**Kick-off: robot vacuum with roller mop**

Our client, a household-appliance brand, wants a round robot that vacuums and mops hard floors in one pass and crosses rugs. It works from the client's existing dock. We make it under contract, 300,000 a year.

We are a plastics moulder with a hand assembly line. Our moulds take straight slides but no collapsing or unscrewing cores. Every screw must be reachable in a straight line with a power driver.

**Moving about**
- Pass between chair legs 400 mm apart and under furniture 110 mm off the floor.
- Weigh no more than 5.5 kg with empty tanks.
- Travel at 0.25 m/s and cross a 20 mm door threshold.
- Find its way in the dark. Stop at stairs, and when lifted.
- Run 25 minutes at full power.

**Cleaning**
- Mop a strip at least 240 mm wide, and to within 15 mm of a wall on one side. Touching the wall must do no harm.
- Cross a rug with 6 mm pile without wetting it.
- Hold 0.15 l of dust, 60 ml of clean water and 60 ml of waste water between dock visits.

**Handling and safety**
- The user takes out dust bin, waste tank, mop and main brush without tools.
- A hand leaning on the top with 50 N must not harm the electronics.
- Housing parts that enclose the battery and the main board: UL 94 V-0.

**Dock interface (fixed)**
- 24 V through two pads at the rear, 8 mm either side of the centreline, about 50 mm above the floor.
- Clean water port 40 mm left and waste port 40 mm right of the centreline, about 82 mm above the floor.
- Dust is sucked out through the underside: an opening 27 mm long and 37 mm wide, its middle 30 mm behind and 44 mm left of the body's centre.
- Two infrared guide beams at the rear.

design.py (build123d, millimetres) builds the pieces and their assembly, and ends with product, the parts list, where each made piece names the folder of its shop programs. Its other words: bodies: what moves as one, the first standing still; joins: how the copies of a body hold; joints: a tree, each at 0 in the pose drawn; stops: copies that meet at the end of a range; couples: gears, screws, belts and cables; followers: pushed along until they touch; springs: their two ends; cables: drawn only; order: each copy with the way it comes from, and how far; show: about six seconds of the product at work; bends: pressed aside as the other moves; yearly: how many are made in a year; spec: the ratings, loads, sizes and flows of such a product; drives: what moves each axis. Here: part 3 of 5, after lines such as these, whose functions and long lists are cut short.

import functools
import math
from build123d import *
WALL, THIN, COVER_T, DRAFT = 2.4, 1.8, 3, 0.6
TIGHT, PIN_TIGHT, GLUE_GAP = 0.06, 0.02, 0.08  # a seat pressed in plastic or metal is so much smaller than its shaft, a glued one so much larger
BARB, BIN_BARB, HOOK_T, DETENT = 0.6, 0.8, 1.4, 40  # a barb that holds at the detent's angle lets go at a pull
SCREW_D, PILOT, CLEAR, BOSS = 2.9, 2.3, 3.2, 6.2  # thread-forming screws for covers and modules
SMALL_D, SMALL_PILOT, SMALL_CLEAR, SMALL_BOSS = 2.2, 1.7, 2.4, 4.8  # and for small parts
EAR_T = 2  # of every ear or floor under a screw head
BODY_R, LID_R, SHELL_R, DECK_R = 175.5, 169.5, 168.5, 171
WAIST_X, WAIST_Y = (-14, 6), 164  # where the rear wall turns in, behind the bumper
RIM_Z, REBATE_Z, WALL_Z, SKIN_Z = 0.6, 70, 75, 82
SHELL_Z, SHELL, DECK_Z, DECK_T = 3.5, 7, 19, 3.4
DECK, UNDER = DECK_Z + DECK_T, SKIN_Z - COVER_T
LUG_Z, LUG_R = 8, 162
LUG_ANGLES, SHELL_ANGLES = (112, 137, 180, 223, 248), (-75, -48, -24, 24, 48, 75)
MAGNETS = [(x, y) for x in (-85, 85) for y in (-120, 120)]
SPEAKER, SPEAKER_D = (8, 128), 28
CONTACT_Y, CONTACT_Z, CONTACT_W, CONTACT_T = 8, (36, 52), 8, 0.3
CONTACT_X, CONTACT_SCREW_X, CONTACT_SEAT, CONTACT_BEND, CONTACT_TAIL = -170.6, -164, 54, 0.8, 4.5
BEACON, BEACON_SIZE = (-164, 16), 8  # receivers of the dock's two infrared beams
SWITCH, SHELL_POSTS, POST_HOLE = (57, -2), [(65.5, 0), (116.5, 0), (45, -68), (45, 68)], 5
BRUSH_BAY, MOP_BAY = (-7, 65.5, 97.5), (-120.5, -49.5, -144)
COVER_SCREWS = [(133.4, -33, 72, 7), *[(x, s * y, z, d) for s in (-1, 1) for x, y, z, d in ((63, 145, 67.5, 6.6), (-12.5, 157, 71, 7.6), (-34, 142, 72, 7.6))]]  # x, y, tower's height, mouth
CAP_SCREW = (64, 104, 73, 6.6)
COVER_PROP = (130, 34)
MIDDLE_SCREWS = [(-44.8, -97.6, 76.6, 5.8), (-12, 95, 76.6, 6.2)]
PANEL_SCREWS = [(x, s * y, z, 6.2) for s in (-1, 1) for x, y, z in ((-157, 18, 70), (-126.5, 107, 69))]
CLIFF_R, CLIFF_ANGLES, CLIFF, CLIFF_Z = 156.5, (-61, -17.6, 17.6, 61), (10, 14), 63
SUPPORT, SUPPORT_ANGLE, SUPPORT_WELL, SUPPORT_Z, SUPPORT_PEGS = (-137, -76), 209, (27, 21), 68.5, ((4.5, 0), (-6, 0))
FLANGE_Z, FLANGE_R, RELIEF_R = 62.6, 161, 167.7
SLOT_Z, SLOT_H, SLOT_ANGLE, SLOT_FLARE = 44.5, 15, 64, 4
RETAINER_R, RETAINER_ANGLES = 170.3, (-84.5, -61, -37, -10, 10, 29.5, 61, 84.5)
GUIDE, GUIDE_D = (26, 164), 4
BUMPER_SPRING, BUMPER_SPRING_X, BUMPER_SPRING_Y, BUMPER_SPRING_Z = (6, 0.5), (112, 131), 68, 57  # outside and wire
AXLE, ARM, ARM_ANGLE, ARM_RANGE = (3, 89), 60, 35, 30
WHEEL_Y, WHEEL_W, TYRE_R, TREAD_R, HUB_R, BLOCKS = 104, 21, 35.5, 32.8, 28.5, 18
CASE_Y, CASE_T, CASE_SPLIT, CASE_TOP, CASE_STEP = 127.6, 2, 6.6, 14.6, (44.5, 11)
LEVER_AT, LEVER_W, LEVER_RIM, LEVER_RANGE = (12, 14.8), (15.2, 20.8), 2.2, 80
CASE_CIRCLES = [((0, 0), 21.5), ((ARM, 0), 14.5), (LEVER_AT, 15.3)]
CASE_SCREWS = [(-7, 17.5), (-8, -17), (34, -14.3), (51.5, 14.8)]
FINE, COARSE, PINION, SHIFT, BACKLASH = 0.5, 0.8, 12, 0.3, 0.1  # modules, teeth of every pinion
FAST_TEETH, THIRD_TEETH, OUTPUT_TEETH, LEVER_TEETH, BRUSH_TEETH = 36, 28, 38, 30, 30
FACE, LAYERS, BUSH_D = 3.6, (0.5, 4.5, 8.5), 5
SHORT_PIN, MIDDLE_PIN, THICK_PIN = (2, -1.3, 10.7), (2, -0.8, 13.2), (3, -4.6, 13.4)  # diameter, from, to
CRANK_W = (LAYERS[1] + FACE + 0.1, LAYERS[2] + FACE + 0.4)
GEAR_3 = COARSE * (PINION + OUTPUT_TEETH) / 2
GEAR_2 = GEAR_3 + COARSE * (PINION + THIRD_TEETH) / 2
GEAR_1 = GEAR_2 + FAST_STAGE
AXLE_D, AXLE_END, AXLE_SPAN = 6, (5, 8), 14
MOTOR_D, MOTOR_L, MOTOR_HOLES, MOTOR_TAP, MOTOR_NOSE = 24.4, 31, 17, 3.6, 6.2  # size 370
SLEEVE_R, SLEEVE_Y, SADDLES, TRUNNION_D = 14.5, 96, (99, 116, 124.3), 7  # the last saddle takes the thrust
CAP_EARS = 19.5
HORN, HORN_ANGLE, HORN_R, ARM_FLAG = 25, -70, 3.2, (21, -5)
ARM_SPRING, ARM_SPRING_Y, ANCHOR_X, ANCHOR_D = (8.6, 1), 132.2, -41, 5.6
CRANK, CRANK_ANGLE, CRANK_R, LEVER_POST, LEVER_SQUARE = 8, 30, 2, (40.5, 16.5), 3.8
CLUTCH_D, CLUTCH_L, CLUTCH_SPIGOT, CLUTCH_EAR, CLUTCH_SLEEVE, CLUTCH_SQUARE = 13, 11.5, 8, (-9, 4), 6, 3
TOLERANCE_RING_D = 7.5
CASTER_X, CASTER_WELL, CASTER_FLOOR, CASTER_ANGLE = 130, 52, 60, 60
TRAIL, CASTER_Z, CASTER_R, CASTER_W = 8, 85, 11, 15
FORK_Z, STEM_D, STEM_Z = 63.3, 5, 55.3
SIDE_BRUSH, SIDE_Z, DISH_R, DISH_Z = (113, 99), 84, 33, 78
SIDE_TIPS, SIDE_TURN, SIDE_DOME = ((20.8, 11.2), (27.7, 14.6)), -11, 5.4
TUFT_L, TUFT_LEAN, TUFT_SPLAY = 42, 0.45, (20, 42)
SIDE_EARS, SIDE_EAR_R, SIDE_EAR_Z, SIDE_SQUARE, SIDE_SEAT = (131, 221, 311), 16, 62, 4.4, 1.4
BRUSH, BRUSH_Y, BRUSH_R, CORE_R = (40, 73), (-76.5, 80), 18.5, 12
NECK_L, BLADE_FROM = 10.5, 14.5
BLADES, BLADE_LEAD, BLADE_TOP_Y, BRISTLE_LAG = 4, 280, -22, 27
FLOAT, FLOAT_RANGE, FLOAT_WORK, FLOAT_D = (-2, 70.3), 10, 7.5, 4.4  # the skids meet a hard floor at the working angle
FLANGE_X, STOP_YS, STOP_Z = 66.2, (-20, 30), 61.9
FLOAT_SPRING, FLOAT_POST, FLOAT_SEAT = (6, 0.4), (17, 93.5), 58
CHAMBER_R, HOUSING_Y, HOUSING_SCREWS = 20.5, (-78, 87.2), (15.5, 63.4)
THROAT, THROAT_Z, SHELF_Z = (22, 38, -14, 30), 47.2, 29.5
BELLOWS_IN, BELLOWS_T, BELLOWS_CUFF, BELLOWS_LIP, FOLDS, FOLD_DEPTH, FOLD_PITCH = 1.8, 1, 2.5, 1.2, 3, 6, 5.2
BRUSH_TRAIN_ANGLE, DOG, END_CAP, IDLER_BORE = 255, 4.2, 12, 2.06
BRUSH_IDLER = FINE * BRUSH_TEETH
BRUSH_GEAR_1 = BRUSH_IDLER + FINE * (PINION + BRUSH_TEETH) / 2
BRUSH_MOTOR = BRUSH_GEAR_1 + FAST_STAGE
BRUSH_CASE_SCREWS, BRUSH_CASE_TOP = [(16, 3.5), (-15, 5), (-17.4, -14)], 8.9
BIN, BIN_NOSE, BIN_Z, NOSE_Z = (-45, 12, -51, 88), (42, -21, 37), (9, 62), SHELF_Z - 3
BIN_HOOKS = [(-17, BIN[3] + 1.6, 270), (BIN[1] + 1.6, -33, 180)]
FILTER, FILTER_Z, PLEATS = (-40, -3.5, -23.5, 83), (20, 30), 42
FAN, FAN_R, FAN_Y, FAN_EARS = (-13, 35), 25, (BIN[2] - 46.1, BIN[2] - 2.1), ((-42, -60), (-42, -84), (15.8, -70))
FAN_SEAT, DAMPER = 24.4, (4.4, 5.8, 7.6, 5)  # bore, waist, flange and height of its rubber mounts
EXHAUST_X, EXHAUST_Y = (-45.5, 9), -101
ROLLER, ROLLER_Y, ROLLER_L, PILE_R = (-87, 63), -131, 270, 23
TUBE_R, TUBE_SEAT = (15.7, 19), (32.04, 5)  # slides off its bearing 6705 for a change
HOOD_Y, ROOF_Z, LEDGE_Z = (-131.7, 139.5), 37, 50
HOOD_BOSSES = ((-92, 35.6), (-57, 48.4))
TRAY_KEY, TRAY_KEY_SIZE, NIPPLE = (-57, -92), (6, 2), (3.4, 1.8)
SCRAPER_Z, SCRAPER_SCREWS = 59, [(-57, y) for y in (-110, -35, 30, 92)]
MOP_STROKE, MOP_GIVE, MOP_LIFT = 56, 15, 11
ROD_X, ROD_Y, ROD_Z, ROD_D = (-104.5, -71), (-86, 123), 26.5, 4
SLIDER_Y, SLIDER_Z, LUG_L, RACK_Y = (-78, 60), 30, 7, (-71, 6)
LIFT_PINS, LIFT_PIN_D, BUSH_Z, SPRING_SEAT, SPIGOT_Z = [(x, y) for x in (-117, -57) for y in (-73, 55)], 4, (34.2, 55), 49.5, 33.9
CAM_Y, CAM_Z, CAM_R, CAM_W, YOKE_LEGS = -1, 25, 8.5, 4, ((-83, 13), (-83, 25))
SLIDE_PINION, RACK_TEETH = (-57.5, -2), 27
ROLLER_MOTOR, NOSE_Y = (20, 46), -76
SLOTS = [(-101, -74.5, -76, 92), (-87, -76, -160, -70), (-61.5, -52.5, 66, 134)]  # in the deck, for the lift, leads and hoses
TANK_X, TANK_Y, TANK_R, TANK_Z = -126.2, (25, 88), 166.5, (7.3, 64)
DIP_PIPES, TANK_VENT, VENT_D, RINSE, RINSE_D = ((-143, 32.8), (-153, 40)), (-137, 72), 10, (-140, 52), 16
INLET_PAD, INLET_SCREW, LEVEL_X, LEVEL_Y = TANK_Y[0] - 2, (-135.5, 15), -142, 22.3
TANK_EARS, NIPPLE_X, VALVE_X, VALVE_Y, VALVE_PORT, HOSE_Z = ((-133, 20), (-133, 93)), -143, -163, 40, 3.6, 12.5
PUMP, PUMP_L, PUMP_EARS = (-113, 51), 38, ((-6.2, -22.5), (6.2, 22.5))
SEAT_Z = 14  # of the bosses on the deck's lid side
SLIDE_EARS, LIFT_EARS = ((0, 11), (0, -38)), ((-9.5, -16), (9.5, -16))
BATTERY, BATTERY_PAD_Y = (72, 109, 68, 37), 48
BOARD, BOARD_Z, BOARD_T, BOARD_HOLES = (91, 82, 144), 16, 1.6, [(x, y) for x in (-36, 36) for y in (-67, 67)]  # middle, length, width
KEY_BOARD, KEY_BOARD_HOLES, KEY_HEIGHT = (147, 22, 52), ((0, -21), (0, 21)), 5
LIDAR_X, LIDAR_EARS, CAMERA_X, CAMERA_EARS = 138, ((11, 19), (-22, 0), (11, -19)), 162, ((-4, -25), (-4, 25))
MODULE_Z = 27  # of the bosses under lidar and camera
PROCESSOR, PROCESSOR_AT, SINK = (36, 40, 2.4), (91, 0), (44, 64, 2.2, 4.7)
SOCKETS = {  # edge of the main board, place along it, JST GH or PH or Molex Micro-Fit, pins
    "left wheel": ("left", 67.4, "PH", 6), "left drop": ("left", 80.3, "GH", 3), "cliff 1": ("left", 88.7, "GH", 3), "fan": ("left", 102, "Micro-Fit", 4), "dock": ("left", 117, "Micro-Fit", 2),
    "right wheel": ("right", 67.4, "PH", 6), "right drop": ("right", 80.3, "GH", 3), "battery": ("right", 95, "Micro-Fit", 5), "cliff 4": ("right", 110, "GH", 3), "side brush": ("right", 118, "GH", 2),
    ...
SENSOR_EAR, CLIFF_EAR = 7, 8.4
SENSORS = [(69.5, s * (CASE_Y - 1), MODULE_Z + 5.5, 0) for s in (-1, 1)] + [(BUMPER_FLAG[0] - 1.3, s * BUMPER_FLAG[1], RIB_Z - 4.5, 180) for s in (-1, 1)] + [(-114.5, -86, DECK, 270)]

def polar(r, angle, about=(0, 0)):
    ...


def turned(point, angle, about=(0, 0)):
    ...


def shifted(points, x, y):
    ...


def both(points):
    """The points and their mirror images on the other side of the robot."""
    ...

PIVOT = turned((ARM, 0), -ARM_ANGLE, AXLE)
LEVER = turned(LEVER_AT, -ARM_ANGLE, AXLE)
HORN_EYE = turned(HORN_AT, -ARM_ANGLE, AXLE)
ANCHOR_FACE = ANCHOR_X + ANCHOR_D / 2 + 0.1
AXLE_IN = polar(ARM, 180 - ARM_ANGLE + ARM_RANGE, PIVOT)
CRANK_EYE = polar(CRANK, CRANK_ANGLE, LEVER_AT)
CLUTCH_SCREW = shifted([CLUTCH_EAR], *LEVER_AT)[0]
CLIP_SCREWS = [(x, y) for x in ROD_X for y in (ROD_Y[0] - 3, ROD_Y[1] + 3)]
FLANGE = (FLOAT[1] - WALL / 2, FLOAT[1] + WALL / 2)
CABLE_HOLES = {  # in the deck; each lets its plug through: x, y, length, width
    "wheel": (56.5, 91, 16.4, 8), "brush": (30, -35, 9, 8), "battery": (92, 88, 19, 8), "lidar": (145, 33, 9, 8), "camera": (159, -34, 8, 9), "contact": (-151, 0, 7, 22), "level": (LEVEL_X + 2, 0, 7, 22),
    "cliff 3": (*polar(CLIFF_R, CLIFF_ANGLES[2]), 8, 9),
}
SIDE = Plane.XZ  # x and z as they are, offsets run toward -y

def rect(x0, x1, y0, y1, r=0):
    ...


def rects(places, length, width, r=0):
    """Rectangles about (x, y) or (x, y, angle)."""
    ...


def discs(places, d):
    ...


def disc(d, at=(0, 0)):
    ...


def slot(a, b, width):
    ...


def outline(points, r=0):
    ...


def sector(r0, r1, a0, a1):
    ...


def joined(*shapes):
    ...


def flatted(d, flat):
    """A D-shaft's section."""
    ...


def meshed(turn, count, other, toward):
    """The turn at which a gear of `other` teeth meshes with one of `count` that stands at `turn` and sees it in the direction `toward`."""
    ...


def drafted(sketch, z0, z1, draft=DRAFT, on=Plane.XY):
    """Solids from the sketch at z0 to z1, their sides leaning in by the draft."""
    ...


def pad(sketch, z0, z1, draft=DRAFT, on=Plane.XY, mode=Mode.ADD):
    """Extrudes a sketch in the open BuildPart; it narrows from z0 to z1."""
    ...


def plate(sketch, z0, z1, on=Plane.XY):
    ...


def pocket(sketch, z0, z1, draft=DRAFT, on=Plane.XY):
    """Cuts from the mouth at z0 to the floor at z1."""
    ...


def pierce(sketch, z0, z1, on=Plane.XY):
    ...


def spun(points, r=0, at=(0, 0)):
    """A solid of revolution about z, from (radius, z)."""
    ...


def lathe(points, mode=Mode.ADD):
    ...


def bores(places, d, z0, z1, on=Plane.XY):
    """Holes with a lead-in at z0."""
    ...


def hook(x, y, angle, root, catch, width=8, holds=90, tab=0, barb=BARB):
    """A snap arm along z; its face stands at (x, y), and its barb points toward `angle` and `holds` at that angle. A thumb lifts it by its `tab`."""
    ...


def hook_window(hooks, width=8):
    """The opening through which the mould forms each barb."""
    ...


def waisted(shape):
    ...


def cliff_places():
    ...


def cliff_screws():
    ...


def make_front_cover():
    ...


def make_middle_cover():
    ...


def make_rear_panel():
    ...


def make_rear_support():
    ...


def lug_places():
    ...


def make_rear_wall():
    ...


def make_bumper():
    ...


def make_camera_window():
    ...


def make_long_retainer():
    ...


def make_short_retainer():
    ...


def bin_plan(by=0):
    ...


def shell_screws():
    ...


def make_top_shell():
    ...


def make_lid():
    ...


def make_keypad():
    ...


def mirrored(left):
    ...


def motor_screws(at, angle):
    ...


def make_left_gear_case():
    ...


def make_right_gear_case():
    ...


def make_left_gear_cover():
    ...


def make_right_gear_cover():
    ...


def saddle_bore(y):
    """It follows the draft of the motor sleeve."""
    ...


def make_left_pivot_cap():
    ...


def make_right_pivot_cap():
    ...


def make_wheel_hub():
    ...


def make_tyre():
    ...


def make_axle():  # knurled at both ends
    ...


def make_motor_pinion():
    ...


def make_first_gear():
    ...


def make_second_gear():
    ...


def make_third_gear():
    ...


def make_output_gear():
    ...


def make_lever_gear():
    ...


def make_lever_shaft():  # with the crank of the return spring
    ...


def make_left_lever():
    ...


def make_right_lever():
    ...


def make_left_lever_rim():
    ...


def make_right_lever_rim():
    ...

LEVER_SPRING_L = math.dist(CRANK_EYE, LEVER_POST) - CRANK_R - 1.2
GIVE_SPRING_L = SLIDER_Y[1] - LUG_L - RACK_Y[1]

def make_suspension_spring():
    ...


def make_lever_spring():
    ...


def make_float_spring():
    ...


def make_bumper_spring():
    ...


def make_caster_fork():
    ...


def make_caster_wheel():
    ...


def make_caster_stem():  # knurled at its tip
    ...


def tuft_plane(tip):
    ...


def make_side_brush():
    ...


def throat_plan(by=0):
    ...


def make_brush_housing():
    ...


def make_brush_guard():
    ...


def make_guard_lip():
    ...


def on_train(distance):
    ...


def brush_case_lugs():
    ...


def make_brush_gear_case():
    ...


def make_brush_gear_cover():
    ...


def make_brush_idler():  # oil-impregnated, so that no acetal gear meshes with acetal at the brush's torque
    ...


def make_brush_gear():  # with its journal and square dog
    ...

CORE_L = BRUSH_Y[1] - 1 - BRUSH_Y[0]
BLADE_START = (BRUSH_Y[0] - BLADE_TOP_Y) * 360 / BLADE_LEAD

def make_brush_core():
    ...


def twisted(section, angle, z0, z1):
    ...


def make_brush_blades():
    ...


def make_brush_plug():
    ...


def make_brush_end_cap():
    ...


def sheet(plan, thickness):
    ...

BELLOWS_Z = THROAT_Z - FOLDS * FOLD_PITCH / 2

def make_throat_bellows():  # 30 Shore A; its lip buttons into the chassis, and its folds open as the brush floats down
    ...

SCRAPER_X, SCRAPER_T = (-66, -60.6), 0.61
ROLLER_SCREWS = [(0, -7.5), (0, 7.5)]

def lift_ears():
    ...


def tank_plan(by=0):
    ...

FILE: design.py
def tank(ears):
    with BuildPart() as body:
        pad(tank_plan(), DECK_Z, TANK_Z[1])
        plate(tank_plan(1.4), DECK_Z - EAR_T, DECK_Z)
        for at, way in zip(ears, (1, -1)):
            plate(slot(at, (at[0], at[1] + way * 3), 6) - disc(SMALL_CLEAR, at), DECK_Z - EAR_T, DECK_Z)
        plate(tank_plan(1.2) - tank_plan(0.1), DECK_Z - EAR_T - 0.7, DECK_Z - EAR_T)
        pocket(tank_plan(-THIN), DECK_Z - EAR_T, TANK_Z[1] - THIN)
    return body.part


def make_waste_tank():  # it hangs in the deck by its flange, and lifts out from under the lid
    return tank([])


def make_clean_tank():
    return mirrored(tank(TANK_EARS))


def tank_cap(waste):
    """Clean water is drawn from the floor through a nipple; waste water comes in at the top, through a pad that slides onto its gasket."""
    rim, ceiling, floor = DECK_Z - EAR_T, TANK_Z[0] + THIN, TANK_Z[1] - 4
    hose, valve = DIP_PIPES
    pipes, port = ((hose, rim if waste else floor), (valve, floor)), (NIPPLE_X, HOSE_Z)
    with BuildPart() as cap:
        pad(tank_plan(), rim, TANK_Z[0])
        pocket(tank_plan(-THIN), rim, ceiling)
        for at, end in pipes:
            pad(disc(8, at), ceiling, end)
        pad(rect(hose[0] - 2, hose[0] + 2, TANK_Y[0] + 1, hose[1]) + rect(-160, valve[0], VALVE_Y - 3, VALVE_Y + 3), ceiling, HOSE_Z + 3.2)
        if waste:
            pad(disc(7.4, port), -TANK_Y[0] - 1, -INLET_PAD, 10, SIDE)
            pad(rect(TANK_X - 4, TANK_X - 2.4, 34, 80), TANK_Z[0], SHELL_Z + 0.2)  # grip
            pierce(disc(RINSE_D, RINSE), TANK_Z[0], ceiling)
        else:
            pad(disc(NIPPLE[0], port), 7 - TANK_Y[0], -TANK_Y[0] - 1, -DRAFT, SIDE)
        for at, end in pipes:
            pocket(disc(5, at), end, ceiling + 1)
        pierce(disc(NIPPLE[1], port), -hose[1], 7 - TANK_Y[0], SIDE)
        pierce(disc(VALVE_PORT, (VALVE_Y, HOSE_Z)), -170, valve[0], Plane.YZ)
        pierce(disc(VENT_D, TANK_VENT), TANK_Z[0], ceiling)
    return cap.part


def make_waste_tank_cap():
    return tank_cap(True)


def make_clean_tank_cap():
    return mirrored(tank_cap(False))


def make_rinse_plug():
    r = RINSE_D / 2
    with BuildPart() as plug:
        lathe([(0, 0), (r - 2, 0), (r - 2, 3.4), (r - 0.6, 3.4), (r + 0.2, 2.4), (r + 0.2, 0), (r + 1.5, 0), (r + 1.5, -1.6), (0, -1.6)])
        pad(rects([(0, 0)], 1.6, RINSE_D - 2), -1.6, -3.4, 3)
    return plug.part


def make_waste_inlet():  # it holds the waste hose, so that the tank comes out without it
    face, port = INLET_PAD - 1.2, (NIPPLE_X, HOSE_Z)
    with BuildPart() as inlet:
        pad(rect(NIPPLE_X - 4.7, NIPPLE_X + 6, face - 2.2, face + 0.07), DECK_Z, HOSE_Z - 4.6)
        pad(rect(NIPPLE_X + 4.5, INLET_SCREW[0] + 3, INLET_SCREW[1] - 3, face - 1), DECK_Z, DECK_Z - EAR_T)
        pad(disc(NIPPLE[0] + 0.2, port), 9 - face, 1 - face, -DRAFT, SIDE)
        pierce(disc(NIPPLE[1], port), -face, 9 - face, SIDE)
        pierce(disc(SMALL_CLEAR, INLET_SCREW), DECK_Z - EAR_T, DECK_Z)
    return inlet.part


def make_waste_gasket():
    return sheet(disc(9) - disc(3), 1.5)


# Chassis
def sensor_screws():
    return [(*polar(SENSOR_EAR, angle, (x, y)), z) for x, y, z, angle in SENSORS]


def side_ears():
    return [polar(SIDE_EAR_R, a, SIDE_BRUSH) for a in SIDE_EARS]


def cap_ears():
    return both([(PIVOT[0] + way * CAP_EARS, SADDLES[0]) for way in (-1, 1)])


def pump_ears():
    return [p for at in both([PUMP]) for p in shifted(PUMP_EARS, *at)]


def board_screws():
    return shifted(BOARD_HOLES, BOARD[0], 0) + shifted(KEY_BOARD_HOLES, KEY_BOARD[0], 0)


def module_screws():
    return [*shifted(LIDAR_EARS, LIDAR_X, 0), *shifted(CAMERA_EARS, CAMERA_X, 0)]


def shelf_plan(by):
    """Round the bin's nose."""
    return bin_plan(by) & rect(THROAT[0] - 4.8, 60, BIN_NOSE[1] - 3, BIN_NOSE[2] + 3)


def anchor_noses():
    return rects(both([(ANCHOR_X - ANCHOR_D / 2, ARM_SPRING_Y)]), 2.6, 2.4)

def deck_openings():
    fan = rect(FAN[0] - FAN_R + 2, FAN[0] + FAN_R - 2, FAN_Y[0] - 0.5, BIN[2] + 3, 2)
    tanks = [tank_plan(0.3), tank_plan(0.3).mirror(Plane.XZ)]
    x, y, *wheel = CABLE_HOLES["wheel"]
    plugs = joined(rects([(x, -y)], *wheel, 2), *[rects([hole[:2]], *hole[2:], 2) for hole in CABLE_HOLES.values()])
    holes = discs([*cliff_places(), *SENSORS, SIDE_BRUSH], 7) + disc(4.6, SLIDE_PINION)
    return [bin_plan(0.15) + fan + hook_window(BIN_HOOKS), joined(*[rect(*s, 2) for s in SLOTS]), *tanks, plugs, holes]


def make_chassis():
    towers = [*[s[:3] for s in COVER_SCREWS + MIDDLE_SCREWS + PANEL_SCREWS], *[(*p, PIVOT[1]) for p in cap_ears()], *[(*p, SIDE_EAR_Z) for p in side_ears()]]
    towers += [(*p, CONTACT_SEAT) for p in both([(CONTACT_SCREW_X, CONTACT_Y)])]
    guides = [(*p, FLANGE_Z - 0.2) for p in both([GUIDE])]
    posts = [*guides, (*COVER_PROP, UNDER), (*FLOAT_POST, FLOAT_SEAT)]
    rise = lambda plan, top: drafted(plan, top, DECK_Z + 1, -DRAFT)
    x0, x1, half, high = BATTERY
    with BuildPart() as chassis:
        plan = waisted(disc(2 * SHELL_R) + (disc(2 * DECK_R) & rect(-180, WAIST_X[0] - 4, -180, 180))) - rect(EXHAUST_X[0] + 2, -19, -180, -155, 2)
        plate(plan + discs(guides, 9.4), DECK_Z, DECK)
        for opening in deck_openings():
            pierce(opening, DECK_Z, DECK)
        # walls of the mop bay, the wheel wells and the battery bay
        wells = [(rect(-48, 26, s * 100, s * 102), UNDER) for s in (-1, 1)] + [(rect(-48, 36, s * 151.8, s * 153.8), 70) for s in (-1, 1)]
        add([s for plan, top in [(rect(MOP_BAY[1], MOP_BAY[1] + 2, -135, 135), UNDER), *wells] for s in rise(plan, top)])
        add(rise(rects(both([(MOP_BAY[1] + 1, 143)]), 1.9, 21.4), 73) + rise(rect(-124.3, -122.3, -105.5, 105.5), SUPPORT_Z - 3))
        add(rise(rect(x0 - 2.6, x0 - 0.7, -half - 2.3, half + 2.3), FLANGE[0]) + rise(rect(x0 - 2, x1 + 2.2, -half - 2.2, half + 2.2, 2) - rect(x0 - 3, x1 + 0.5, -half - 0.5, half + 0.5) - rect(86, 98, 60, 80), DECK + high - 2))
        pad(rects([(x0 - 1.6, y) for y in STOP_YS], 5, WALL + 1), STOP_Z, UNDER, -DRAFT, mode=Mode.SUBTRACT)
        # shelf under the bin's nose, with the hole for the throat's bellows
        plate(shelf_plan(2.15) - shelf_plan(0.15), DECK, SHELF_Z)
        plate(shelf_plan(2.15), SHELF_Z, SHELF_Z + 2)
        pierce(throat_plan(BELLOWS_IN + BELLOWS_T), SHELF_Z, SHELF_Z + 2)
        # walls behind the charging contacts and the level sensors
        add(rise(rects(both([(CONTACT_X + 2.2, CONTACT_Y)]), 3.3, CONTACT_W - 1), CONTACT_SEAT - 1))
        add(rise(rects(both([(LEVEL_X, LEVEL_Y - 0.9)]), 12, 1.8), TANK_Z[1] - 4))
        # inner shell behind the rear wall and the bumper, bulkheads and deck ribs
        add([s for a in ((143, 173), (187, 203), (244, 251)) for s in rise(sector(168.2, 170.2, *a), 71.5)])
        add(rise(sector(152, 154, -56.3, -34), 68))
        add(rise(rect(x1 + 0.3, x1 + 2.1, -98, -half - 1) + rects(both([(85, 104)]), 2, 34), 66))
        add(rise(rect(BIN[0] - 3, BIN[1] + 3.4, BIN[3] + 3.6, BIN[3] + 5.6) + rect(BIN[1] + 1.4, BIN[1] + 3.4, BIN_NOSE[2] + 4, BIN[3] + 5.6), BIN_Z[1] - 4))
        add(rise(rects([(EXHAUST_X[0] + 0.8, -158.5), (COVER_SCREWS[2][0], -159)], 2, 9.6), 66))
        ribs = rects([(41.5, y) for y in (48, 64, 80)], 57, 1.8) + rects([(58.5, y) for y in (-70, -54, -38, -22, -6, 10, 26)], 23, 1.8) + rects([(x, 0) for x in (-134, -146)], 1.8, 30)
        pad(ribs, DECK, DECK + 12)
        pad(rects(both([(FLOAT[0], 101)]), FLOAT_D + 0.2, 6), FLOAT[1], SKIN_Z, -DRAFT, mode=Mode.SUBTRACT)
        pierce(disc(FLOAT_D + 0.2, FLOAT), -104, 104, SIDE)
        # saddles, stops and spring posts of the wheel arms
        add(rise(rects(both([(PIVOT[0], y) for y in SADDLES[:2]]), 2 * SLEEVE_R + 7, 2), PIVOT[1]) + rise(rects(both([(PIVOT[0], SADDLES[2])]), 2 * SLEEVE_R - 2.4, 1.9), PIVOT[1] - 8))
        for y in SADDLES:
            for s in (-1, 1):
                pierce(disc(saddle_bore(y + 1), PIVOT), s * y - 1.5, s * y + 1.5, SIDE)
        add(rise(rects(both([(PIVOT[0] - 1.8, CASE_Y + CASE_STEP[1] + 1.7)]), 14, 2.2), PIVOT[1]))
        pierce(disc(TRUNNION_D + 0.2, PIVOT), -150, 150, SIDE)
        add(rise(rects(both([(HORN_EYE[0] - HORN_R - 4.05, CASE_Y - 1.6)]), 8, 2.4), HORN_EYE[1] + 3) + rise(discs(both([(ANCHOR_X, ARM_SPRING_Y)]), ANCHOR_D), HORN_EYE[1] + 6))
        plate(anchor_noses(), HORN_EYE[1] + 2, HORN_EYE[1] + 5)
        pierce(anchor_noses() - discs(both([(ANCHOR_X, ARM_SPRING_Y)]), ANCHOR_D), DECK_Z, HORN_EYE[1] + 2)
        add(rise(rects(both([(AXLE_IN[0], CASE_Y + 11.4)]), 8, 2), AXLE_IN[1] - CASE_CIRCLES[0][1]))
        # towers, tied to their neighbours and cored from the lid side
        (x, y, top, mouth), flag_screw = MIDDLE_SCREWS[0], sensor_screws()[3]
        pierce(rects([(x, y)], mouth + 6, mouth + 6), top, UNDER)
        add(rise(rects([(MIDDLE_SCREWS[1][0], 99.2)], 4.4, 3), top) + rise(rects(both([(COVER_SCREWS[2][0], 154.6)]), 6.6, 3), 69.5))
        add(rise(rects([(FLOAT_POST[0], 98.6)], 4.4, 4), FLOAT_SEAT) + rise(slot(flag_screw[:2], side_ears()[2], 3.6), flag_screw[2]))
        add([s for x, y, top in towers + posts for s in rise(disc(7.6, (x, y)), top)])
        add([s for x, y, top in towers for s in drafted(disc(4.4, (x, y)), top - 9.6, DECK_Z - 1, -DRAFT)] + [s for x, y, top in posts for s in drafted(disc(4.4, (x, y)), top - 2, DECK_Z - 1, -DRAFT)], mode=Mode.SUBTRACT)
        add([spun([(0, top - 8.2), (PILOT / 2, top - 8.2), (PILOT / 2, top - 0.3), (PILOT / 2 + 0.3, top), (0, top)], at=(x, y)) for x, y, top in towers], mode=Mode.SUBTRACT)
        plate(discs(guides, GUIDE_D), FLANGE_Z - 0.2, FLANGE_Z + WALL - 0.2)
        pad(disc(4.8, FLOAT_POST), FLOAT_SEAT, FLOAT_SEAT + 3, 8)
        # seats of the mop rods
        ends = ((ROD_Y[0] - 1, SLIDER_Y[0] - 0.2), (SLIDER_Y[1] + MOP_STROKE + 0.2, ROD_Y[1] + 1))
        add(rise(joined(discs(CLIP_SCREWS, SMALL_BOSS + 0.4), *[rect(x - 3.5, x + 3.5, *end) for x in ROD_X for end in ends]), ROD_Z + ROD_D / 2))
        pierce(joined(*[slot((x, ROD_Z), (x, ROD_Z + 5), ROD_D + 0.04) for x in ROD_X]), -ROD_Y[1] - 0.1, -ROD_Y[0] + 0.1, SIDE)
        bores(CLIP_SCREWS, SMALL_PILOT, ROD_Z + ROD_D / 2, DECK - 0.4)
        # channels of the bumper springs
        x, outside = BUMPER_SPRING_X[0], BUMPER_SPRING[0]
        add(rise(rects(both([(x + 6.6, BUMPER_SPRING_Y)]), 17.2, outside + 4.2) - rects(both([(x + 15, BUMPER_SPRING_Y)]), 30, outside - 1.2), BUMPER_SPRING_Z + outside / 2))
        pad(rects(both([(x + 10, BUMPER_SPRING_Y)]), 20, outside + 0.8), BUMPER_SPRING_Z - 1.9, BUMPER_SPRING_Z + outside, -DRAFT, mode=Mode.SUBTRACT)
        # low bosses
        low = [*[(*p, MODULE_Z) for p in module_screws()], *sensor_screws()[:-1]]
        clean_ears = [(x, -y) for x, y in TANK_EARS] + [INLET_SCREW]
        add([s for x, y, top in low for s in rise(disc(SMALL_BOSS + 0.4, (x, y)), top)] + rise(discs(clean_ears, SMALL_BOSS), DECK + 5))
        for top in sorted({p[2] for p in low}):
            bores([p for p in low if p[2] == top], SMALL_PILOT, top, max(top - 7.1, DECK_Z + 0.9))
        bores(clean_ears, SMALL_PILOT, DECK_Z, DECK + 3.6)
        # posts that stand through the fan's rubber mounts
        pad(discs(FAN_EARS, DAMPER[2] - 1), DECK, FAN_SEAT)
        pad(discs(FAN_EARS, DAMPER[0]), FAN_SEAT, FAN_SEAT + DAMPER[3] - 0.2)
        bores(FAN_EARS, SMALL_PILOT, FAN_SEAT + DAMPER[3] - 0.2, DECK)
        # lid side: bosses, the bin's rests and hooks, the exhaust channel and the speaker's seat
        seats = [(lug_places(), BOSS, PILOT, LUG_Z + WALL, 6.8), (shell_screws()[len(LUG_ANGLES):], BOSS, PILOT, LUG_Z, 9.2), (board_screws(), SMALL_BOSS + 0.4, SMALL_PILOT, BOARD_Z, 5.5)]
        for places, outside, hole, top, depth in [*seats, (pump_ears() + shifted(SLIDE_EARS, *SLIDE_PINION), SMALL_BOSS, SMALL_PILOT, SEAT_Z, 6)]:
            pad(discs(places, outside), DECK_Z, top)
            bores(places, hole, top, DECK_Z + 0.6 if outside == BOSS else top + depth)
        pad(discs(sensor_screws()[-1:], SMALL_BOSS), DECK_Z, DECK_Z - 4.6)
        bores(sensor_screws()[-1:], SMALL_PILOT, DECK, DECK - 5.8)
        pad(rects([(BIN[0] - 1.5, -25), (BIN[0] - 1.5, 70), (BIN[1] + 1.5, 62), (BIN_NOSE[0] + 1.5, 8)], 2, 16), DECK_Z, BIN_Z[0] + 2.2)
        add([hook(*h, DECK_Z + 0.5, BIN_Z[0], holds=DETENT, barb=BIN_BARB) for h in BIN_HOOKS])
        duct = rect(EXHAUST_X[0] - 1, EXHAUST_X[1] + 1, -162, EXHAUST_Y + 1) - rect(EXHAUST_X[0] + 1, EXHAUST_X[1] - 1, -170, EXHAUST_Y - 1) - rect(FAN[0] - 15, FAN[0] + 15, -110, -90)
        pad(duct & disc(2 * SHELL_R - 3), DECK_Z, SHELL + 0.2)
        plate(disc(SPEAKER_D + 3.4, SPEAKER) - disc(SPEAKER_D + GLUE_GAP, SPEAKER), DECK_Z - 3, DECK_Z)
    return chassis.part


def sink_section():
    _, width, base, high = SINK
    fins = [(width - 1.6) * (k / 15 - 0.5) for k in range(16)]
    return [(width / 2, 0), (-width / 2, 0), *[p for y in fins for p in ((y - 0.8, base), (y - 0.8, high), (y + 0.8, high), (y + 0.8, base))][1:-1]]


def make_heat_sink():
    with BuildPart() as sink:
        plate(outline(sink_section()), -SINK[0] / 2, SINK[0] / 2, Plane.YZ)
    return sink.part


def board_plan(length, width, holes):
    return rects([(0, 0)], length, width, 3) - discs(holes, SMALL_CLEAR)


def make_main_board():  # with holes for the top shell's posts and the pegs of its Micro-Fit sockets
    apart, row = {2: (0,), 4: (-2.35, 2.35), 5: (-3.85, 3.85)}, BOARD[2] / 2 - 5.15
    pegs = [(along - BOARD[0] + x, row if edge == "left" else -row) for edge, along, family, pins in SOCKETS.values() if family == "Micro-Fit" for x in apart[pins]]
    return sheet(board_plan(*BOARD[1:], BOARD_HOLES) - discs(pegs, 3) - discs([(x - BOARD[0], -y) for x, y in SHELL_POSTS[:2]], POST_HOLE), BOARD_T)


def make_key_board():
    return sheet(board_plan(*KEY_BOARD[1:], KEY_BOARD_HOLES), BOARD_T)


# Bought parts
def tapping_screw(d, length):
    head, high = {SCREW_D: (5.5, 2.4), SMALL_D: (4.2, 1.8)}[d]
    with BuildPart() as screw:
        lathe([(0, -length), (0.1 * d, -length), (d / 2, 0.8 * d - length), (d / 2, 0), (head / 2, 0), (head / 2, 0.58 * high), (head / 3, high), (0, high)])
        pierce(rects([(0, 0, 0), (0, 0, 90)], 0.55 * head, 0.12 * head), high / 2, high)
    return screw.part


def pan_screw(d, length):
    head, high = {3: (5.6, 2.4), 2: (4, 1.6)}[d]
    with BuildPart() as screw:
        lathe([(0, -length), (0.38 * d, -length), (d / 2, 0.12 * d - length), (d / 2, 0), (head / 2, 0), (head / 2, 0.45 * high), (0.3 * head, high), (0, high)])
        pierce(rects([(0, 0, 0), (0, 0, 90)], 0.5 * head, 0.12 * head), high / 2, high)
    return screw.part


def dowel(d, length, edge=None):
    edge = edge or d / 10
    with BuildPart() as pin:
        lathe([(0, 0), (d / 2 - edge, 0), (d / 2, edge), (d / 2, length - edge), (d / 2 - edge, length), (0, length)])
    return pin.part


def ring(bore, outside, width):
    return sheet(disc(outside) - disc(bore), width)


def make_motor():
    """Size 370, front face on z = -CASE_T."""
    with BuildPart() as motor:
        plate(disc(MOTOR_D), -CASE_T - MOTOR_L, -CASE_T)
        chamfer(motor.edges().group_by(Axis.Z)[0], 0.8)
        plate(disc(MOTOR_NOSE), -CASE_T, -0.2)
        pierce(discs(motor_screws((0, 0), 0), 3), -CASE_T - MOTOR_TAP, -CASE_T)
        pierce(disc(2.06), -MOTOR_L, 0)
    return motor.part


def make_wheel_motor():
    with BuildPart() as motor:
        add(make_motor())
        plate(disc(21), -CASE_T - MOTOR_L - 3, -CASE_T - MOTOR_L)  # Hall encoder
    return motor.part


def d_shaft(d, flat, z0, z1, z2):
    with BuildPart() as shaft:
        plate(disc(d), z0, z1)
        plate(flatted(d, flat), z1, z2)
    return shaft.part


def make_clutch_field():
    """Its ear lies on +x."""
    ear = (math.hypot(*CLUTCH_EAR), 0)
    with BuildPart() as field:
        plate(disc(CLUTCH_D), -CASE_T - CLUTCH_L, -CASE_T)
        plate(disc(CLUTCH_SPIGOT), -CASE_T, 0)
        plate(eared([ear], 5.4), -CASE_T - EAR_T, -CASE_T)
        pierce(disc(CLUTCH_SLEEVE + 0.06), -7, 0)
        pierce(disc(4.06), -12.1, 0)
    return field.part


def make_clutch_sleeve():
    with BuildPart() as sleeve:
        plate(disc(CLUTCH_SLEEVE), -6.9, LAYERS[1] + FACE)
        pierce(disc(4.06), -7, LAYERS[2])
    return sleeve.part


def make_clutch_shaft():
    with BuildPart() as shaft:
        plate(disc(4), -12, CRANK_W[0])
        plate(rects([(0, 0)], CLUTCH_SQUARE, CLUTCH_SQUARE, 0.6), CRANK_W[0], CRANK_W[0] + 3.2)
    return shaft.part


def make_side_motor():
    ears = [polar(SIDE_EAR_R, a) for a in SIDE_EARS]
    with BuildPart() as motor:
        plate(disc(21), -26, 0)
        plate(disc(22), 0, 7)
        plate(joined(*[slot((0, 0), ear, 6.6) for ear in ears]), 0, EAR_T)
        pierce(discs(ears, CLEAR), 0, EAR_T)
        pierce(disc(6.06), -6, 7)
    return motor.part


def make_side_shaft():
    shoulder, end = SIDE_Z - 3 - SIDE_EAR_Z, SIDE_Z + SIDE_SEAT - SIDE_EAR_Z
    with BuildPart() as shaft:
        plate(disc(6), -5.9, shoulder)
        plate(rects([(0, 0)], SIDE_SQUARE, SIDE_SQUARE, 0.5), shoulder, end)
        pierce(disc(2), end - 4, end)
    return shaft.part


def make_tuft():
    with BuildPart() as tuft:
        plate(disc(3), -4, 0.8)
        for x, y in [(0, 0), *[polar(1, a) for a in range(0, 360, 60)]]:
            add(Solid.make_cone(0.42, 0.6, TUFT_L, Plane((x, y, 0.5), z_dir=(TUFT_LEAN + 0.03 * x, 0.055 * y, 1))))
    return tuft.part


def make_bristle_strip():
    with BuildPart() as strip:
        rows = [p for a in (-6, 0, 6) for p in (polar(CORE_R + 1, a * 0.7 - 1.6), polar(BRUSH_R, a - 1.2), polar(BRUSH_R, a + 1.2), polar(CORE_R + 1, a * 0.7 + 1.6))]
        add(twisted(outline([polar(CORE_R + 0.1, -6), *rows, polar(CORE_R + 0.1, 6)]), BLADE_START + BRISTLE_LAG, BLADE_FROM + 0.5, CORE_L - 4))
    return strip.part


def make_fan():
    """Inlet on z = 0, outlet toward -y at the far end."""
    length = FAN_Y[1] - FAN_Y[0]
    ears = [(x - FAN[0], FAN_Y[1] - y) for x, y in FAN_EARS]
    seat = Plane.XZ.offset(FAN[1] - FAN_SEAT - (DAMPER[3] - EAR_T) / 2)
    with BuildPart() as fan:
        plate(disc(2 * FAN_R), 0, length)
        plate(rect(-15, 15, -FAN_R, -10), length - 14, length)
        plate(joined(*[slot(ear, (ear[0] * 0.8, ear[1]), DAMPER[2] + 0.8) for ear in ears]) - discs(ears, DAMPER[1]), -EAR_T, 0, seat)
        pierce(disc(32), 0, 4)
        pierce(disc(2 * FAN_R - 5), 4, 15)
        pierce(rect(-13.5, 13.5, 1.5 - FAN_R, 10 - FAN_R), 12, length)
        pierce(disc(4.06), 15, 30)
    return fan.part


def make_fan_mount():
    bore, waist, flange, high = DAMPER
    lip = (high - EAR_T) / 2
    with BuildPart() as mount:
        lathe([(bore / 2, 0), (flange / 2, 0), (flange / 2, lip), (waist / 2, lip), (waist / 2, high - lip), (flange / 2, high - lip), (flange / 2, high), (bore / 2, high)])
    return mount.part


def make_impeller():
    with BuildPart() as impeller:
        plate(disc(4), 5, 29.9)
        plate(disc(42), 12.5, 14)
        plate(rects([(*polar(14.5, a), a + 35) for a in range(0, 360, 40)], 14, 0.8), 5, 12.5)
    return impeller.part


def make_filter():
    """Its dirty side, with the mesh, lies at the far end."""
    (x0, x1, y0, y1), thick = FILTER, FILTER_Z[1] - FILTER_Z[0]
    with BuildPart() as pleats:
        plate(rect(*FILTER) - rect(x0 + 2, x1 - 2, y0 + 2, y1 - 2), 0, thick)
        folds = [(y0 + 1 + (y1 - y0 - 2) * k / (2 * PLEATS), 0.2 + (thick - 2.6) * (k % 2)) for k in range(2 * PLEATS + 1)]
        plate(outline([*folds, *[(y, z + 1.8) for y, z in folds[::-1]]]), x0 + 1, x1 - 1, Plane.YZ)
    return pleats.part


def make_roller_motor():
    d, length = ROLLER_MOTOR
    with BuildPart() as motor:
        plate(disc(d), -length, 0)
        plate(disc(6), 0, 1.8)
        pierce(discs(ROLLER_SCREWS, 2), -4.2, 0)
        pierce(disc(4.06), -12, 2)
    return motor.part


def make_roller_pile():
    with BuildPart() as pile:
        plate(disc(2 * PILE_R), 0, ROLLER_L)
        fillet(pile.edges().filter_by(GeomType.CIRCLE), 4.6)
        pierce(disc(2 * TUBE_R[1] + 0.04), 0, ROLLER_L)
    return pile.part


def make_slide_motor():
    with BuildPart() as motor:
        plate(rect(-7, 7, -33, 6, 1.5), 9.5, DECK_Z - 0.2)
        plate(slot(*SLIDE_EARS, 6), SEAT_Z - EAR_T, SEAT_Z)
        pierce(discs(SLIDE_EARS, SMALL_CLEAR), 0, DECK_Z)
        pierce(disc(3.06), 12, DECK_Z)
    return motor.part


def make_lift_motor():
    seat = SLIDER_Z - 6 - CAM_Z
    with BuildPart() as motor:
        plate(rect(-6, 6, -34, 0, 1), -5, 4.8)
        plate(slot(*LIFT_EARS, 5.4), seat - EAR_T, seat)
        pierce(discs(LIFT_EARS, SMALL_CLEAR), -5, 5)
        pierce(disc(3.06), 0, 9, SIDE)
    return motor.part


def make_pump():
    half = PUMP_L / 2
    with BuildPart() as pump:
        plate(rect(-9, 9, -half, half, 2), SHELL + 0.3, DECK_Z - 1.1)
        plate(disc(NIPPLE[0], (0, HOSE_Z)), -half - 7, half + 7, SIDE)
        plate(joined(*[slot(ear, (ear[0], ear[1] * 0.7), 5.4) for ear in PUMP_EARS]), SEAT_Z - EAR_T, SEAT_Z)
        pierce(discs(PUMP_EARS, SMALL_CLEAR), 0, DECK_Z)
        pierce(disc(NIPPLE[1], (0, HOSE_Z)), -half - 7, half + 7, SIDE)
    return pump.part


def make_grommet():
    with BuildPart() as grommet:
        lathe([(1.35, -1), (3.2, -1), (3.2, 0), (2.3, 0), (2.3, 2), (1.35, 2)])
    return grommet.part


def make_dock_valve():
    """Its bead snaps in behind the port."""
    with BuildPart() as valve:
        lathe([(1, -9), (1.6, -9), (2.3, -8), (2.3, -7.7), (2, -7.7), (2, -0.4), (3.2, -0.4), (3.2, 1.8), (2.2, 1.8), (1, 0)])
    return valve.part


def make_beacon_receiver():
    with BuildPart() as receiver:
        plate(rects([(0, 0)], BEACON_SIZE, BEACON_SIZE - 1), -BEACON_SIZE, 0)
        pad(disc(4.6, (0, -BEACON_SIZE / 2)), -BEACON_SIZE / 2, -BEACON_SIZE / 2 - 1.4, 25, Plane.YZ)
    return receiver.part


def make_battery():
    x0, x1, half, high = BATTERY
    with BuildPart() as pack:
        plate(rects([(0, high / 2)], x1 - x0, high, 6), -half, half, SIDE)
    return pack.part


def eared(ears, d):
    return joined(*[slot((0, 0), ear, d) for ear in ears]) - discs(ears, SMALL_CLEAR)


def make_lidar_base():
    with BuildPart() as base:
        plate(disc(36), -3, 9.5)
        plate(eared(LIDAR_EARS, 6), 0, EAR_T)
        pierce(disc(8.06), 0, 9.5)
    return base.part


def make_lidar_head():
    with BuildPart() as head:
        plate(disc(8), 0.1, 10.2)
        pad(disc(38), 10.2, 24, 2)
        chamfer(head.edges().group_by(Axis.Z)[-1], 1.5)
        pierce(discs([(y, SLOT_Z - MODULE_Z) for y in (-5.5, 5.5)], 8), 15, 20, Plane.YZ)
    return head.part


def make_camera():
    with BuildPart() as camera:
        plate(rect(-4, 3, -21, 21, 1), -3, 8)
        plate(slot(*CAMERA_EARS, 6) - discs(CAMERA_EARS, SMALL_CLEAR) - rect(-9, -4, -21, 21), 0, EAR_T)
        plate(discs([(y, 2.5) for y in (-14, 0, 14)], 7), 3, 4.5, Plane.YZ)
    return camera.part


def make_cliff_sensor():
    with BuildPart() as sensor:
        plate(rects([(0, 0)], *CLIFF, 0.85), -EAR_T, 8)
        plate(eared([(-CLIFF_EAR, 0)], 5.4), -EAR_T, 0)
        plate(rects([(0, 0)], 4.2, 7), -EAR_T - 1.5, -EAR_T)  # socket
        pierce(rects([(0, y) for y in (-3.3, 3.3)], 7, 5.4, 1), 6.8, 8)
        pad(discs([(0, y) for y in (-3.3, 3.3)], 4), 6.8, 8.2, 25)
    return sensor.part


def make_slot_sensor():
    with BuildPart() as sensor:
        plate(rect(-3, 3, -5.5, 5.5), 0, 11)
        pierce(rect(-3, 3, -2.2, 2.2), 3, 11)
        plate(eared([(SENSOR_EAR, 0)], 5.4), 0, EAR_T)
    return sensor.part


def make_speaker():
    with BuildPart() as speaker:
        lathe([(0, 0), (SPEAKER_D / 2, 0), (SPEAKER_D / 2, 6), (12, 6), (4, 4), (0, 5)])
    return speaker.part


# Places
X, Y, Z = (1, 0, 0), (0, 1, 0), (0, 0, 1)
NX, NY, NZ = (-1, 0, 0), (0, -1, 0), (0, 0, -1)
SIDES = (-1, 1)  # left, right


def facing(origin, way, x_dir=X):
    return Location(Plane(origin, x_dir=x_dir, z_dir=way))


def from_below(points, z=None):
    """Screws that go in from the underside."""
    return [Location((p[0], p[1], p[2] + EAR_T if z is None else z)) for p in points]


def from_lid(points, z):
    return [facing((p[0], p[1], z), NZ) for p in points]


def on_arm(side, at=(0, 0), w=0, turn=0):
    along = polar(1, -ARM_ANGLE)
    return facing((AXLE[0], side * CASE_Y, AXLE[1]), (0, side, 0), (along[0], 0, along[1])) * Location((at[0], -side * at[1], w), -side * turn)


def on_lever(side):
    return facing((LEVER[0], side * CASE_Y, LEVER[1]), (0, side, 0))


def on_brush_case(at=(0, 0), w=0, turn=0):
    return facing((BRUSH[0], HOUSING_Y[0] - CASE_T, BRUSH[1]), NY) * Location((*at, w), turn)


def on_brush(y, turn=0):
    return facing((BRUSH[0], y, BRUSH[1]), Y, Z) * Location((0, 0, 0), turn)


def on_roller(y, way=Y):
    return facing((ROLLER[0], y, ROLLER[1]), way)


def between(a, b):
    return facing(a, Vector(b) - Vector(a), Y if a[1] == b[1] else X)


def spot(place):
    return tuple(round(v, 3) for v in place.position)


THIRD_TURN = meshed(0, OUTPUT_TEETH, PINION, 0)
SECOND_TURN = meshed(THIRD_TURN, THIRD_TEETH, PINION, 0)
FIRST_TURN = meshed(SECOND_TURN, FAST_TEETH, PINION, 0)
MOTOR_TURN = meshed(FIRST_TURN, FAST_TEETH, PINION, 0)
LEVER_TURN = meshed(THIRD_TURN, PINION, LEVER_TEETH, math.degrees(math.atan2(LEVER_AT[1], LEVER_AT[0] - GEAR_3)))
CLUTCH_TURN = math.degrees(math.atan2(CLUTCH_EAR[1], CLUTCH_EAR[0]))
IDLER_TURN = meshed(0, BRUSH_TEETH, BRUSH_TEETH, BRUSH_TRAIN_ANGLE)
BRUSH_FIRST_TURN = meshed(IDLER_TURN, BRUSH_TEETH, PINION, BRUSH_TRAIN_ANGLE)
BRUSH_MOTOR_TURN = meshed(BRUSH_FIRST_TURN, FAST_TEETH, PINION, BRUSH_TRAIN_ANGLE)

CASTER = Location((CASTER_X, 0, 0), CASTER_ANGLE)
CASTER_AXLE = CASTER * facing((TRAIL, 0, CASTER_Z), Y)
SIDE_DRIVE, SIDE_HUB = Location((*SIDE_BRUSH, SIDE_EAR_Z)), Location((*SIDE_BRUSH, SIDE_Z), SIDE_TURN)
FAN_INLET = facing((FAN[0], FAN_Y[1], FAN[1]), NY)
CAM_SHAFT = facing((ROLLER[0], CAM_Y, CAM_Z), Y, NZ)
ROLLER_DRIVE_Y, ROLLER_END_Y = NOSE_Y - 2, ROLLER_Y + ROLLER_L
BATTERY_X, LIFT_PIN_Z = (BATTERY[0] + BATTERY[1]) / 2, BUSH_Z[1] + MOP_LIFT
ROTORS = [*[on_arm(s, (ARM, 0), 0, MOTOR_TURN) for s in SIDES], on_brush_case(on_train(BRUSH_MOTOR), 0, BRUSH_MOTOR_TURN)]
FIRST_GEARS = [*[on_arm(s, (GEAR_1, 0), LAYERS[0], FIRST_TURN) for s in SIDES], on_brush_case(on_train(BRUSH_GEAR_1), LAYERS[0], BRUSH_FIRST_TURN)]
LARGE_BEARINGS = [*[on_arm(s, w=w) for s in SIDES for w in (-5, -AXLE_SPAN)], on_brush_case(w=-1)]
SMALL_BEARINGS = [on_brush(BRUSH_Y[1] + 0.5), on_roller(ROLLER_END_Y - 4)]
SHORT_PINS = [*[on_arm(s, (GEAR_1, 0), SHORT_PIN[1]) for s in SIDES], *[on_brush_case(on_train(d), SHORT_PIN[1]) for d in (BRUSH_GEAR_1, BRUSH_IDLER)]]

ARM_SPRINGS = [((ANCHOR_FACE, s * ARM_SPRING_Y, HORN_EYE[1]), (HORN_EYE[0] - HORN_R, s * ARM_SPRING_Y, HORN_EYE[1])) for s in SIDES]
LEVER_SPRING_WAY = math.degrees(math.atan2(LEVER_POST[1] - CRANK_EYE[1], LEVER_POST[0] - CRANK_EYE[0]))
LEVER_SPRINGS = [[spot(on_arm(s, polar(r, LEVER_SPRING_WAY, CRANK_EYE), LAYERS[2] + FACE / 2 + 0.1)) for r in (CRANK_R + LEVER_SPRING_L, CRANK_R)] for s in SIDES]
LIFT_SPRINGS = [((x, y, SLIDER_Z + WALL), (x, y, SPRING_SEAT)) for x, y in LIFT_PINS]
FLOAT_SPRINGS = [((*FLOAT_POST, FLOAT_SEAT), (*FLOAT_POST, FLANGE[0]))]
GIVE_SPRINGS = [((ROD_X[1], RACK_Y[1], ROD_Z), (ROD_X[1], RACK_Y[1] + GIVE_SPRING_L, ROD_Z))]
BUMPER_SPRINGS = [[(x, s * BUMPER_SPRING_Y, BUMPER_SPRING_Z) for x in BUMPER_SPRING_X] for s in SIDES]

SCREWS = {
    "front cover": from_below(COVER_SCREWS) + from_below(both([CAP_SCREW[:2]]), CAP_SCREW[2] + EAR_T),
    "middle cover": from_below(MIDDLE_SCREWS),
    "rear panel": from_below(PANEL_SCREWS),
    "pivot caps": from_below(cap_ears(), PIVOT[1] + EAR_T),
    "side motor": from_below(side_ears(), SIDE_EAR_Z + EAR_T),
    "top shell": from_lid(shell_screws(), LUG_Z - EAR_T),
    "contacts": from_below(both([(CONTACT_SCREW_X, CONTACT_Y)]), CONTACT_SEAT + CONTACT_T),
}
SMALL_SCREWS = {
    **{arm: [on_arm(s, p, CASE_SPLIT + EAR_T) for p in CASE_SCREWS] for s, arm in zip(SIDES, ("left arm", "right arm"))},
    **{clutch: [on_arm(s, CLUTCH_SCREW, -CASE_T - EAR_T) * Rot(180, 0, 0)] for s, clutch in zip(SIDES, ("left clutch", "right clutch"))},
    "brush cover": [on_brush_case(p, BRUSH_CASE_TOP + CASE_T) for p in BRUSH_CASE_SCREWS],
    "brush case": [on_brush_case(p) for p in brush_case_lugs()],
    "retainers": from_below([polar(RETAINER_R, a) for a in RETAINER_ANGLES], FLANGE_Z + WALL + EAR_T),
    "rod clips": from_below(CLIP_SCREWS, ROD_Z + ROD_D / 2 + EAR_T),
    "yoke": from_lid(YOKE_LEGS, SLIDER_Z + 1 - EAR_T),
    "lift motor": from_lid(lift_ears(), SLIDER_Z - 6 - EAR_T),
    "pumps": from_lid(pump_ears() + shifted(SLIDE_EARS, *SLIDE_PINION), SEAT_Z - EAR_T),
    "boards": from_lid(board_screws(), BOARD_Z - BOARD_T),
    "cliff sensors": from_lid(cliff_screws(), CLIFF_Z - EAR_T),
    "support": from_lid([turned(SUPPORT_PEGS[0], SUPPORT_ANGLE, SUPPORT)], SUPPORT_Z - EAR_T),
    "tanks": from_lid([*[(x, -y) for x, y in TANK_EARS], INLET_SCREW], DECK_Z - EAR_T),
    "fan": from_below(FAN_EARS, FAN_SEAT + DAMPER[3] + 0.3),
    "modules": from_below(module_screws(), MODULE_Z + EAR_T) + from_below(sensor_screws()),
}
WET_SCREWS = {
    "scraper": from_below(SCRAPER_SCREWS, SCRAPER_Z + SCRAPER_T),
    "motor cap": [facing((x, HOOD_Y[0] - EAR_T, z), NY) for x, z in HOOD_BOSSES],
}
MOTOR_SCREWS = {
    **{arm: [on_arm(s, p) for p in motor_screws((ARM, 0), 0)] for s, arm in zip(SIDES, ("left arm", "right arm"))},
    "brush": [on_brush_case(p) for p in motor_screws(on_train(BRUSH_MOTOR), BRUSH_TRAIN_ANGLE)],
}
FINE_SCREWS = {
    "roller motor": [on_roller(NOSE_Y) * Location((*p, 0)) for p in ROLLER_SCREWS],
    "side brush": [SIDE_HUB * Location((0, 0, SIDE_SEAT + EAR_T))],
}

if __name__ == "__main__":
    screw, small_screw, motor_screw, fine_screw = tapping_screw(SCREW_D, 9.5), tapping_screw(SMALL_D, 6.5), pan_screw(3, 5), pan_screw(2, 5)
    magnet, short_pin = dowel(6, 3, 0.15), dowel(2, 12)
    hub, tyre, axle, first_gear, pinion = make_wheel_hub(), make_tyre(), make_axle(), make_first_gear(), make_motor_pinion()
    second_gear, third_gear, output_gear, lever_gear = make_second_gear(), make_third_gear(), make_output_gear(), make_lever_gear()
    assembly = Compound(children=[
        Location() * make_chassis(),  # Chassis-1
        Location() * make_front_cover(),  # Front cover-1
        Location() * make_middle_cover(),  # Middle cover-1
        Location() * make_rear_panel(),  # Rear panel-1
        Location((*SUPPORT, SUPPORT_Z), SUPPORT_ANGLE) * make_rear_support(),  # Rear support-1
        Location() * make_rear_wall(),  # Rear wall-1
        Location() * make_top_shell(),  # Top shell-1
        Location() * make_lid(),  # Lid-1
        Location((KEY_BOARD[0], 0, 0)) * make_keypad(),  # Keypad-1
        *[Location((*p, SHELL_Z + z)) * magnet for z in (1.4, -1.6) for p in MAGNETS],  # Magnet
        Location() * make_bumper(),  # Bumper-1
        Location() * make_camera_window(),  # Camera window-1
        Location((0, 0, FLANGE_Z + WALL)) * make_long_retainer(),  # Long retainer-1
        Location((0, 0, FLANGE_Z + WALL)) * make_short_retainer(),  # Short retainer-1
        *[between(*ends) * make_bumper_spring() for ends in BUMPER_SPRINGS],  # Bumper spring

        on_arm(-1) * make_left_gear_case(),  # Left gear case-1
        on_arm(1) * make_right_gear_case(),  # Right gear case-1
        on_arm(-1) * make_left_gear_cover(),  # Left gear cover-1
        on_arm(1) * make_right_gear_cover(),  # Right gear cover-1
        Location((PIVOT[0], -SADDLES[0], PIVOT[1])) * make_left_pivot_cap(),  # Left pivot cap-1
        Location((PIVOT[0], SADDLES[0], PIVOT[1])) * make_right_pivot_cap(),  # Right pivot cap-1
        *[on_arm(s, w=WHEEL_Y - CASE_Y) * hub for s in SIDES],  # Wheel hub
        *[facing((AXLE[0], s * WHEEL_Y, AXLE[1]), (0, s, 0)) * tyre for s in SIDES],  # Tyre
        *[on_arm(s, w=-AXLE_SPAN / 2) * axle for s in SIDES],  # Axle
        *[on_arm(s) * output_gear for s in SIDES],  # Output gear
        *[on_arm(s, (GEAR_3, 0), LAYERS[0], THIRD_TURN) * third_gear for s in SIDES],  # Third gear
        *[on_arm(s, (GEAR_3, 0), LAYERS[0] + 0.8) * ring(3.04, BUSH_D, 10) for s in SIDES],  # Gear bush
        *[on_arm(s, (GEAR_2, 0), LAYERS[1], SECOND_TURN) * second_gear for s in SIDES],  # Second gear
        *[place * first_gear for place in FIRST_GEARS],  # First gear
        *[place * Location((0, 0, LAYERS[0] - 0.1)) * pinion for place in ROTORS],  # Motor pinion
        *[on_arm(s, (ARM, 0)) * make_wheel_motor() for s in SIDES],  # Wheel motor
        *[place * d_shaft(2, 1.6, 0.1 - MOTOR_L, LAYERS[0] - 0.1, LAYERS[0] + FACE) for place in ROTORS[:2]],  # Wheel motor shaft
        *[place * short_pin for place in SHORT_PINS],  # Short pin
        *[on_arm(s, (GEAR_2, 0), MIDDLE_PIN[1]) * dowel(2, 14) for s in SIDES],  # Middle pin
        *[on_arm(s, (GEAR_3, 0), THICK_PIN[1]) * dowel(3, 18) for s in SIDES],  # Thick pin
        *[place * ring(6, 8.2, 5) for place in LARGE_BEARINGS],  # Bearing 686 inner
        *[place * ring(8.6, 13, 5) for place in LARGE_BEARINGS],  # Bearing 686 outer
        *[on_arm(s, LEVER_AT, LAYERS[1], LEVER_TURN) * lever_gear for s in SIDES],  # Lever gear
        *[on_arm(s, LEVER_AT, LAYERS[1]) * ring(CLUTCH_SLEEVE - PIN_TIGHT, TOLERANCE_RING_D, FACE) for s in SIDES],  # Tolerance ring
        *[on_arm(s, LEVER_AT, 0, CLUTCH_TURN) * make_clutch_field() for s in SIDES],  # Clutch field
        *[on_arm(s, LEVER_AT, 0, LEVER_TURN) * make_clutch_sleeve() for s in SIDES],  # Clutch sleeve
        *[on_arm(s, LEVER_AT, 0, CRANK_ANGLE) * make_clutch_shaft() for s in SIDES],  # Clutch shaft
        *[on_arm(s, LEVER_AT, 0, CRANK_ANGLE) * make_lever_shaft() for s in SIDES],  # Lever shaft
        on_lever(-1) * make_left_lever(),  # Left lever-1
        on_lever(1) * make_right_lever(),  # Right lever-1
        on_lever(-1) * make_left_lever_rim(),  # Left lever rim-1
        on_lever(1) * make_right_lever_rim(),  # Right lever rim-1
        *[between(*ends) * make_lever_spring() for ends in LEVER_SPRINGS],  # Lever spring
        *[between(*ends) * make_suspension_spring() for ends in ARM_SPRINGS],  # Suspension spring

        CASTER * make_caster_fork(),  # Caster fork-1
        CASTER_AXLE * make_caster_wheel(),  # Caster wheel-1
        CASTER_AXLE * Location((0, 0, -15)) * dowel(2, 30),  # Caster pin-1
        Location((CASTER_X, 0, STEM_Z)) * make_caster_stem(),  # Caster stem-1
        SIDE_DRIVE * make_side_motor(),  # Side motor-1
        SIDE_DRIVE * Location((0, 0, 0), SIDE_TURN) * make_side_shaft(),  # Side motor shaft-1
        SIDE_HUB * make_side_brush(),  # Side brush-1
        *[SIDE_HUB * Location(tuft_plane(tip)) * Location((0, 0, 0), splay) * make_tuft() for tip, splay in zip(SIDE_TIPS, TUFT_SPLAY)],  # Tuft

        Location() * make_brush_housing(),  # Brush housing-1
        Location() * make_brush_guard(),  # Brush guard-1
        Location() * make_guard_lip(),  # Guard lip-1
        between(*FLOAT_SPRINGS[0]) * make_float_spring(),  # Float spring-1
        on_brush_case() * make_brush_gear_case(),  # Brush gear case-1
        on_brush_case(w=BRUSH_CASE_TOP) * make_brush_gear_cover(),  # Brush gear cover-1
        on_brush_case(on_train(BRUSH_MOTOR), 0, BRUSH_TRAIN_ANGLE) * make_motor(),  # Brush motor-1
        ROTORS[2] * d_shaft(2, 1.6, 0.1 - MOTOR_L, LAYERS[0] - 0.1, LAYERS[0] + FACE),  # Brush motor shaft-1
        on_brush_case(on_train(BRUSH_IDLER), LAYERS[1], IDLER_TURN) * make_brush_idler(),  # Brush idler-1
        on_brush_case() * make_brush_gear(),  # Brush gear-1
        on_brush(BRUSH_Y[0]) * make_brush_core(),  # Brush core-1
        on_brush(BRUSH_Y[0]) * make_brush_blades(),  # Brush blades-1
        *[on_brush(BRUSH_Y[0], turn) * make_bristle_strip() for turn in (0, 180)],  # Bristle strip
        on_brush(BRUSH_Y[0] + CORE_L) * make_brush_plug(),  # Brush plug-1
        SMALL_BEARINGS[0] * make_brush_end_cap(),  # Brush end cap-1
        *[place * ring(4, 5.6, 4) for place in SMALL_BEARINGS],  # Bearing 684 inner
        *[place * ring(6, 9, 4) for place in SMALL_BEARINGS],  # Bearing 684 outer
        Location((0, 0, BELLOWS_Z)) * make_throat_bellows(),  # Throat bellows-1
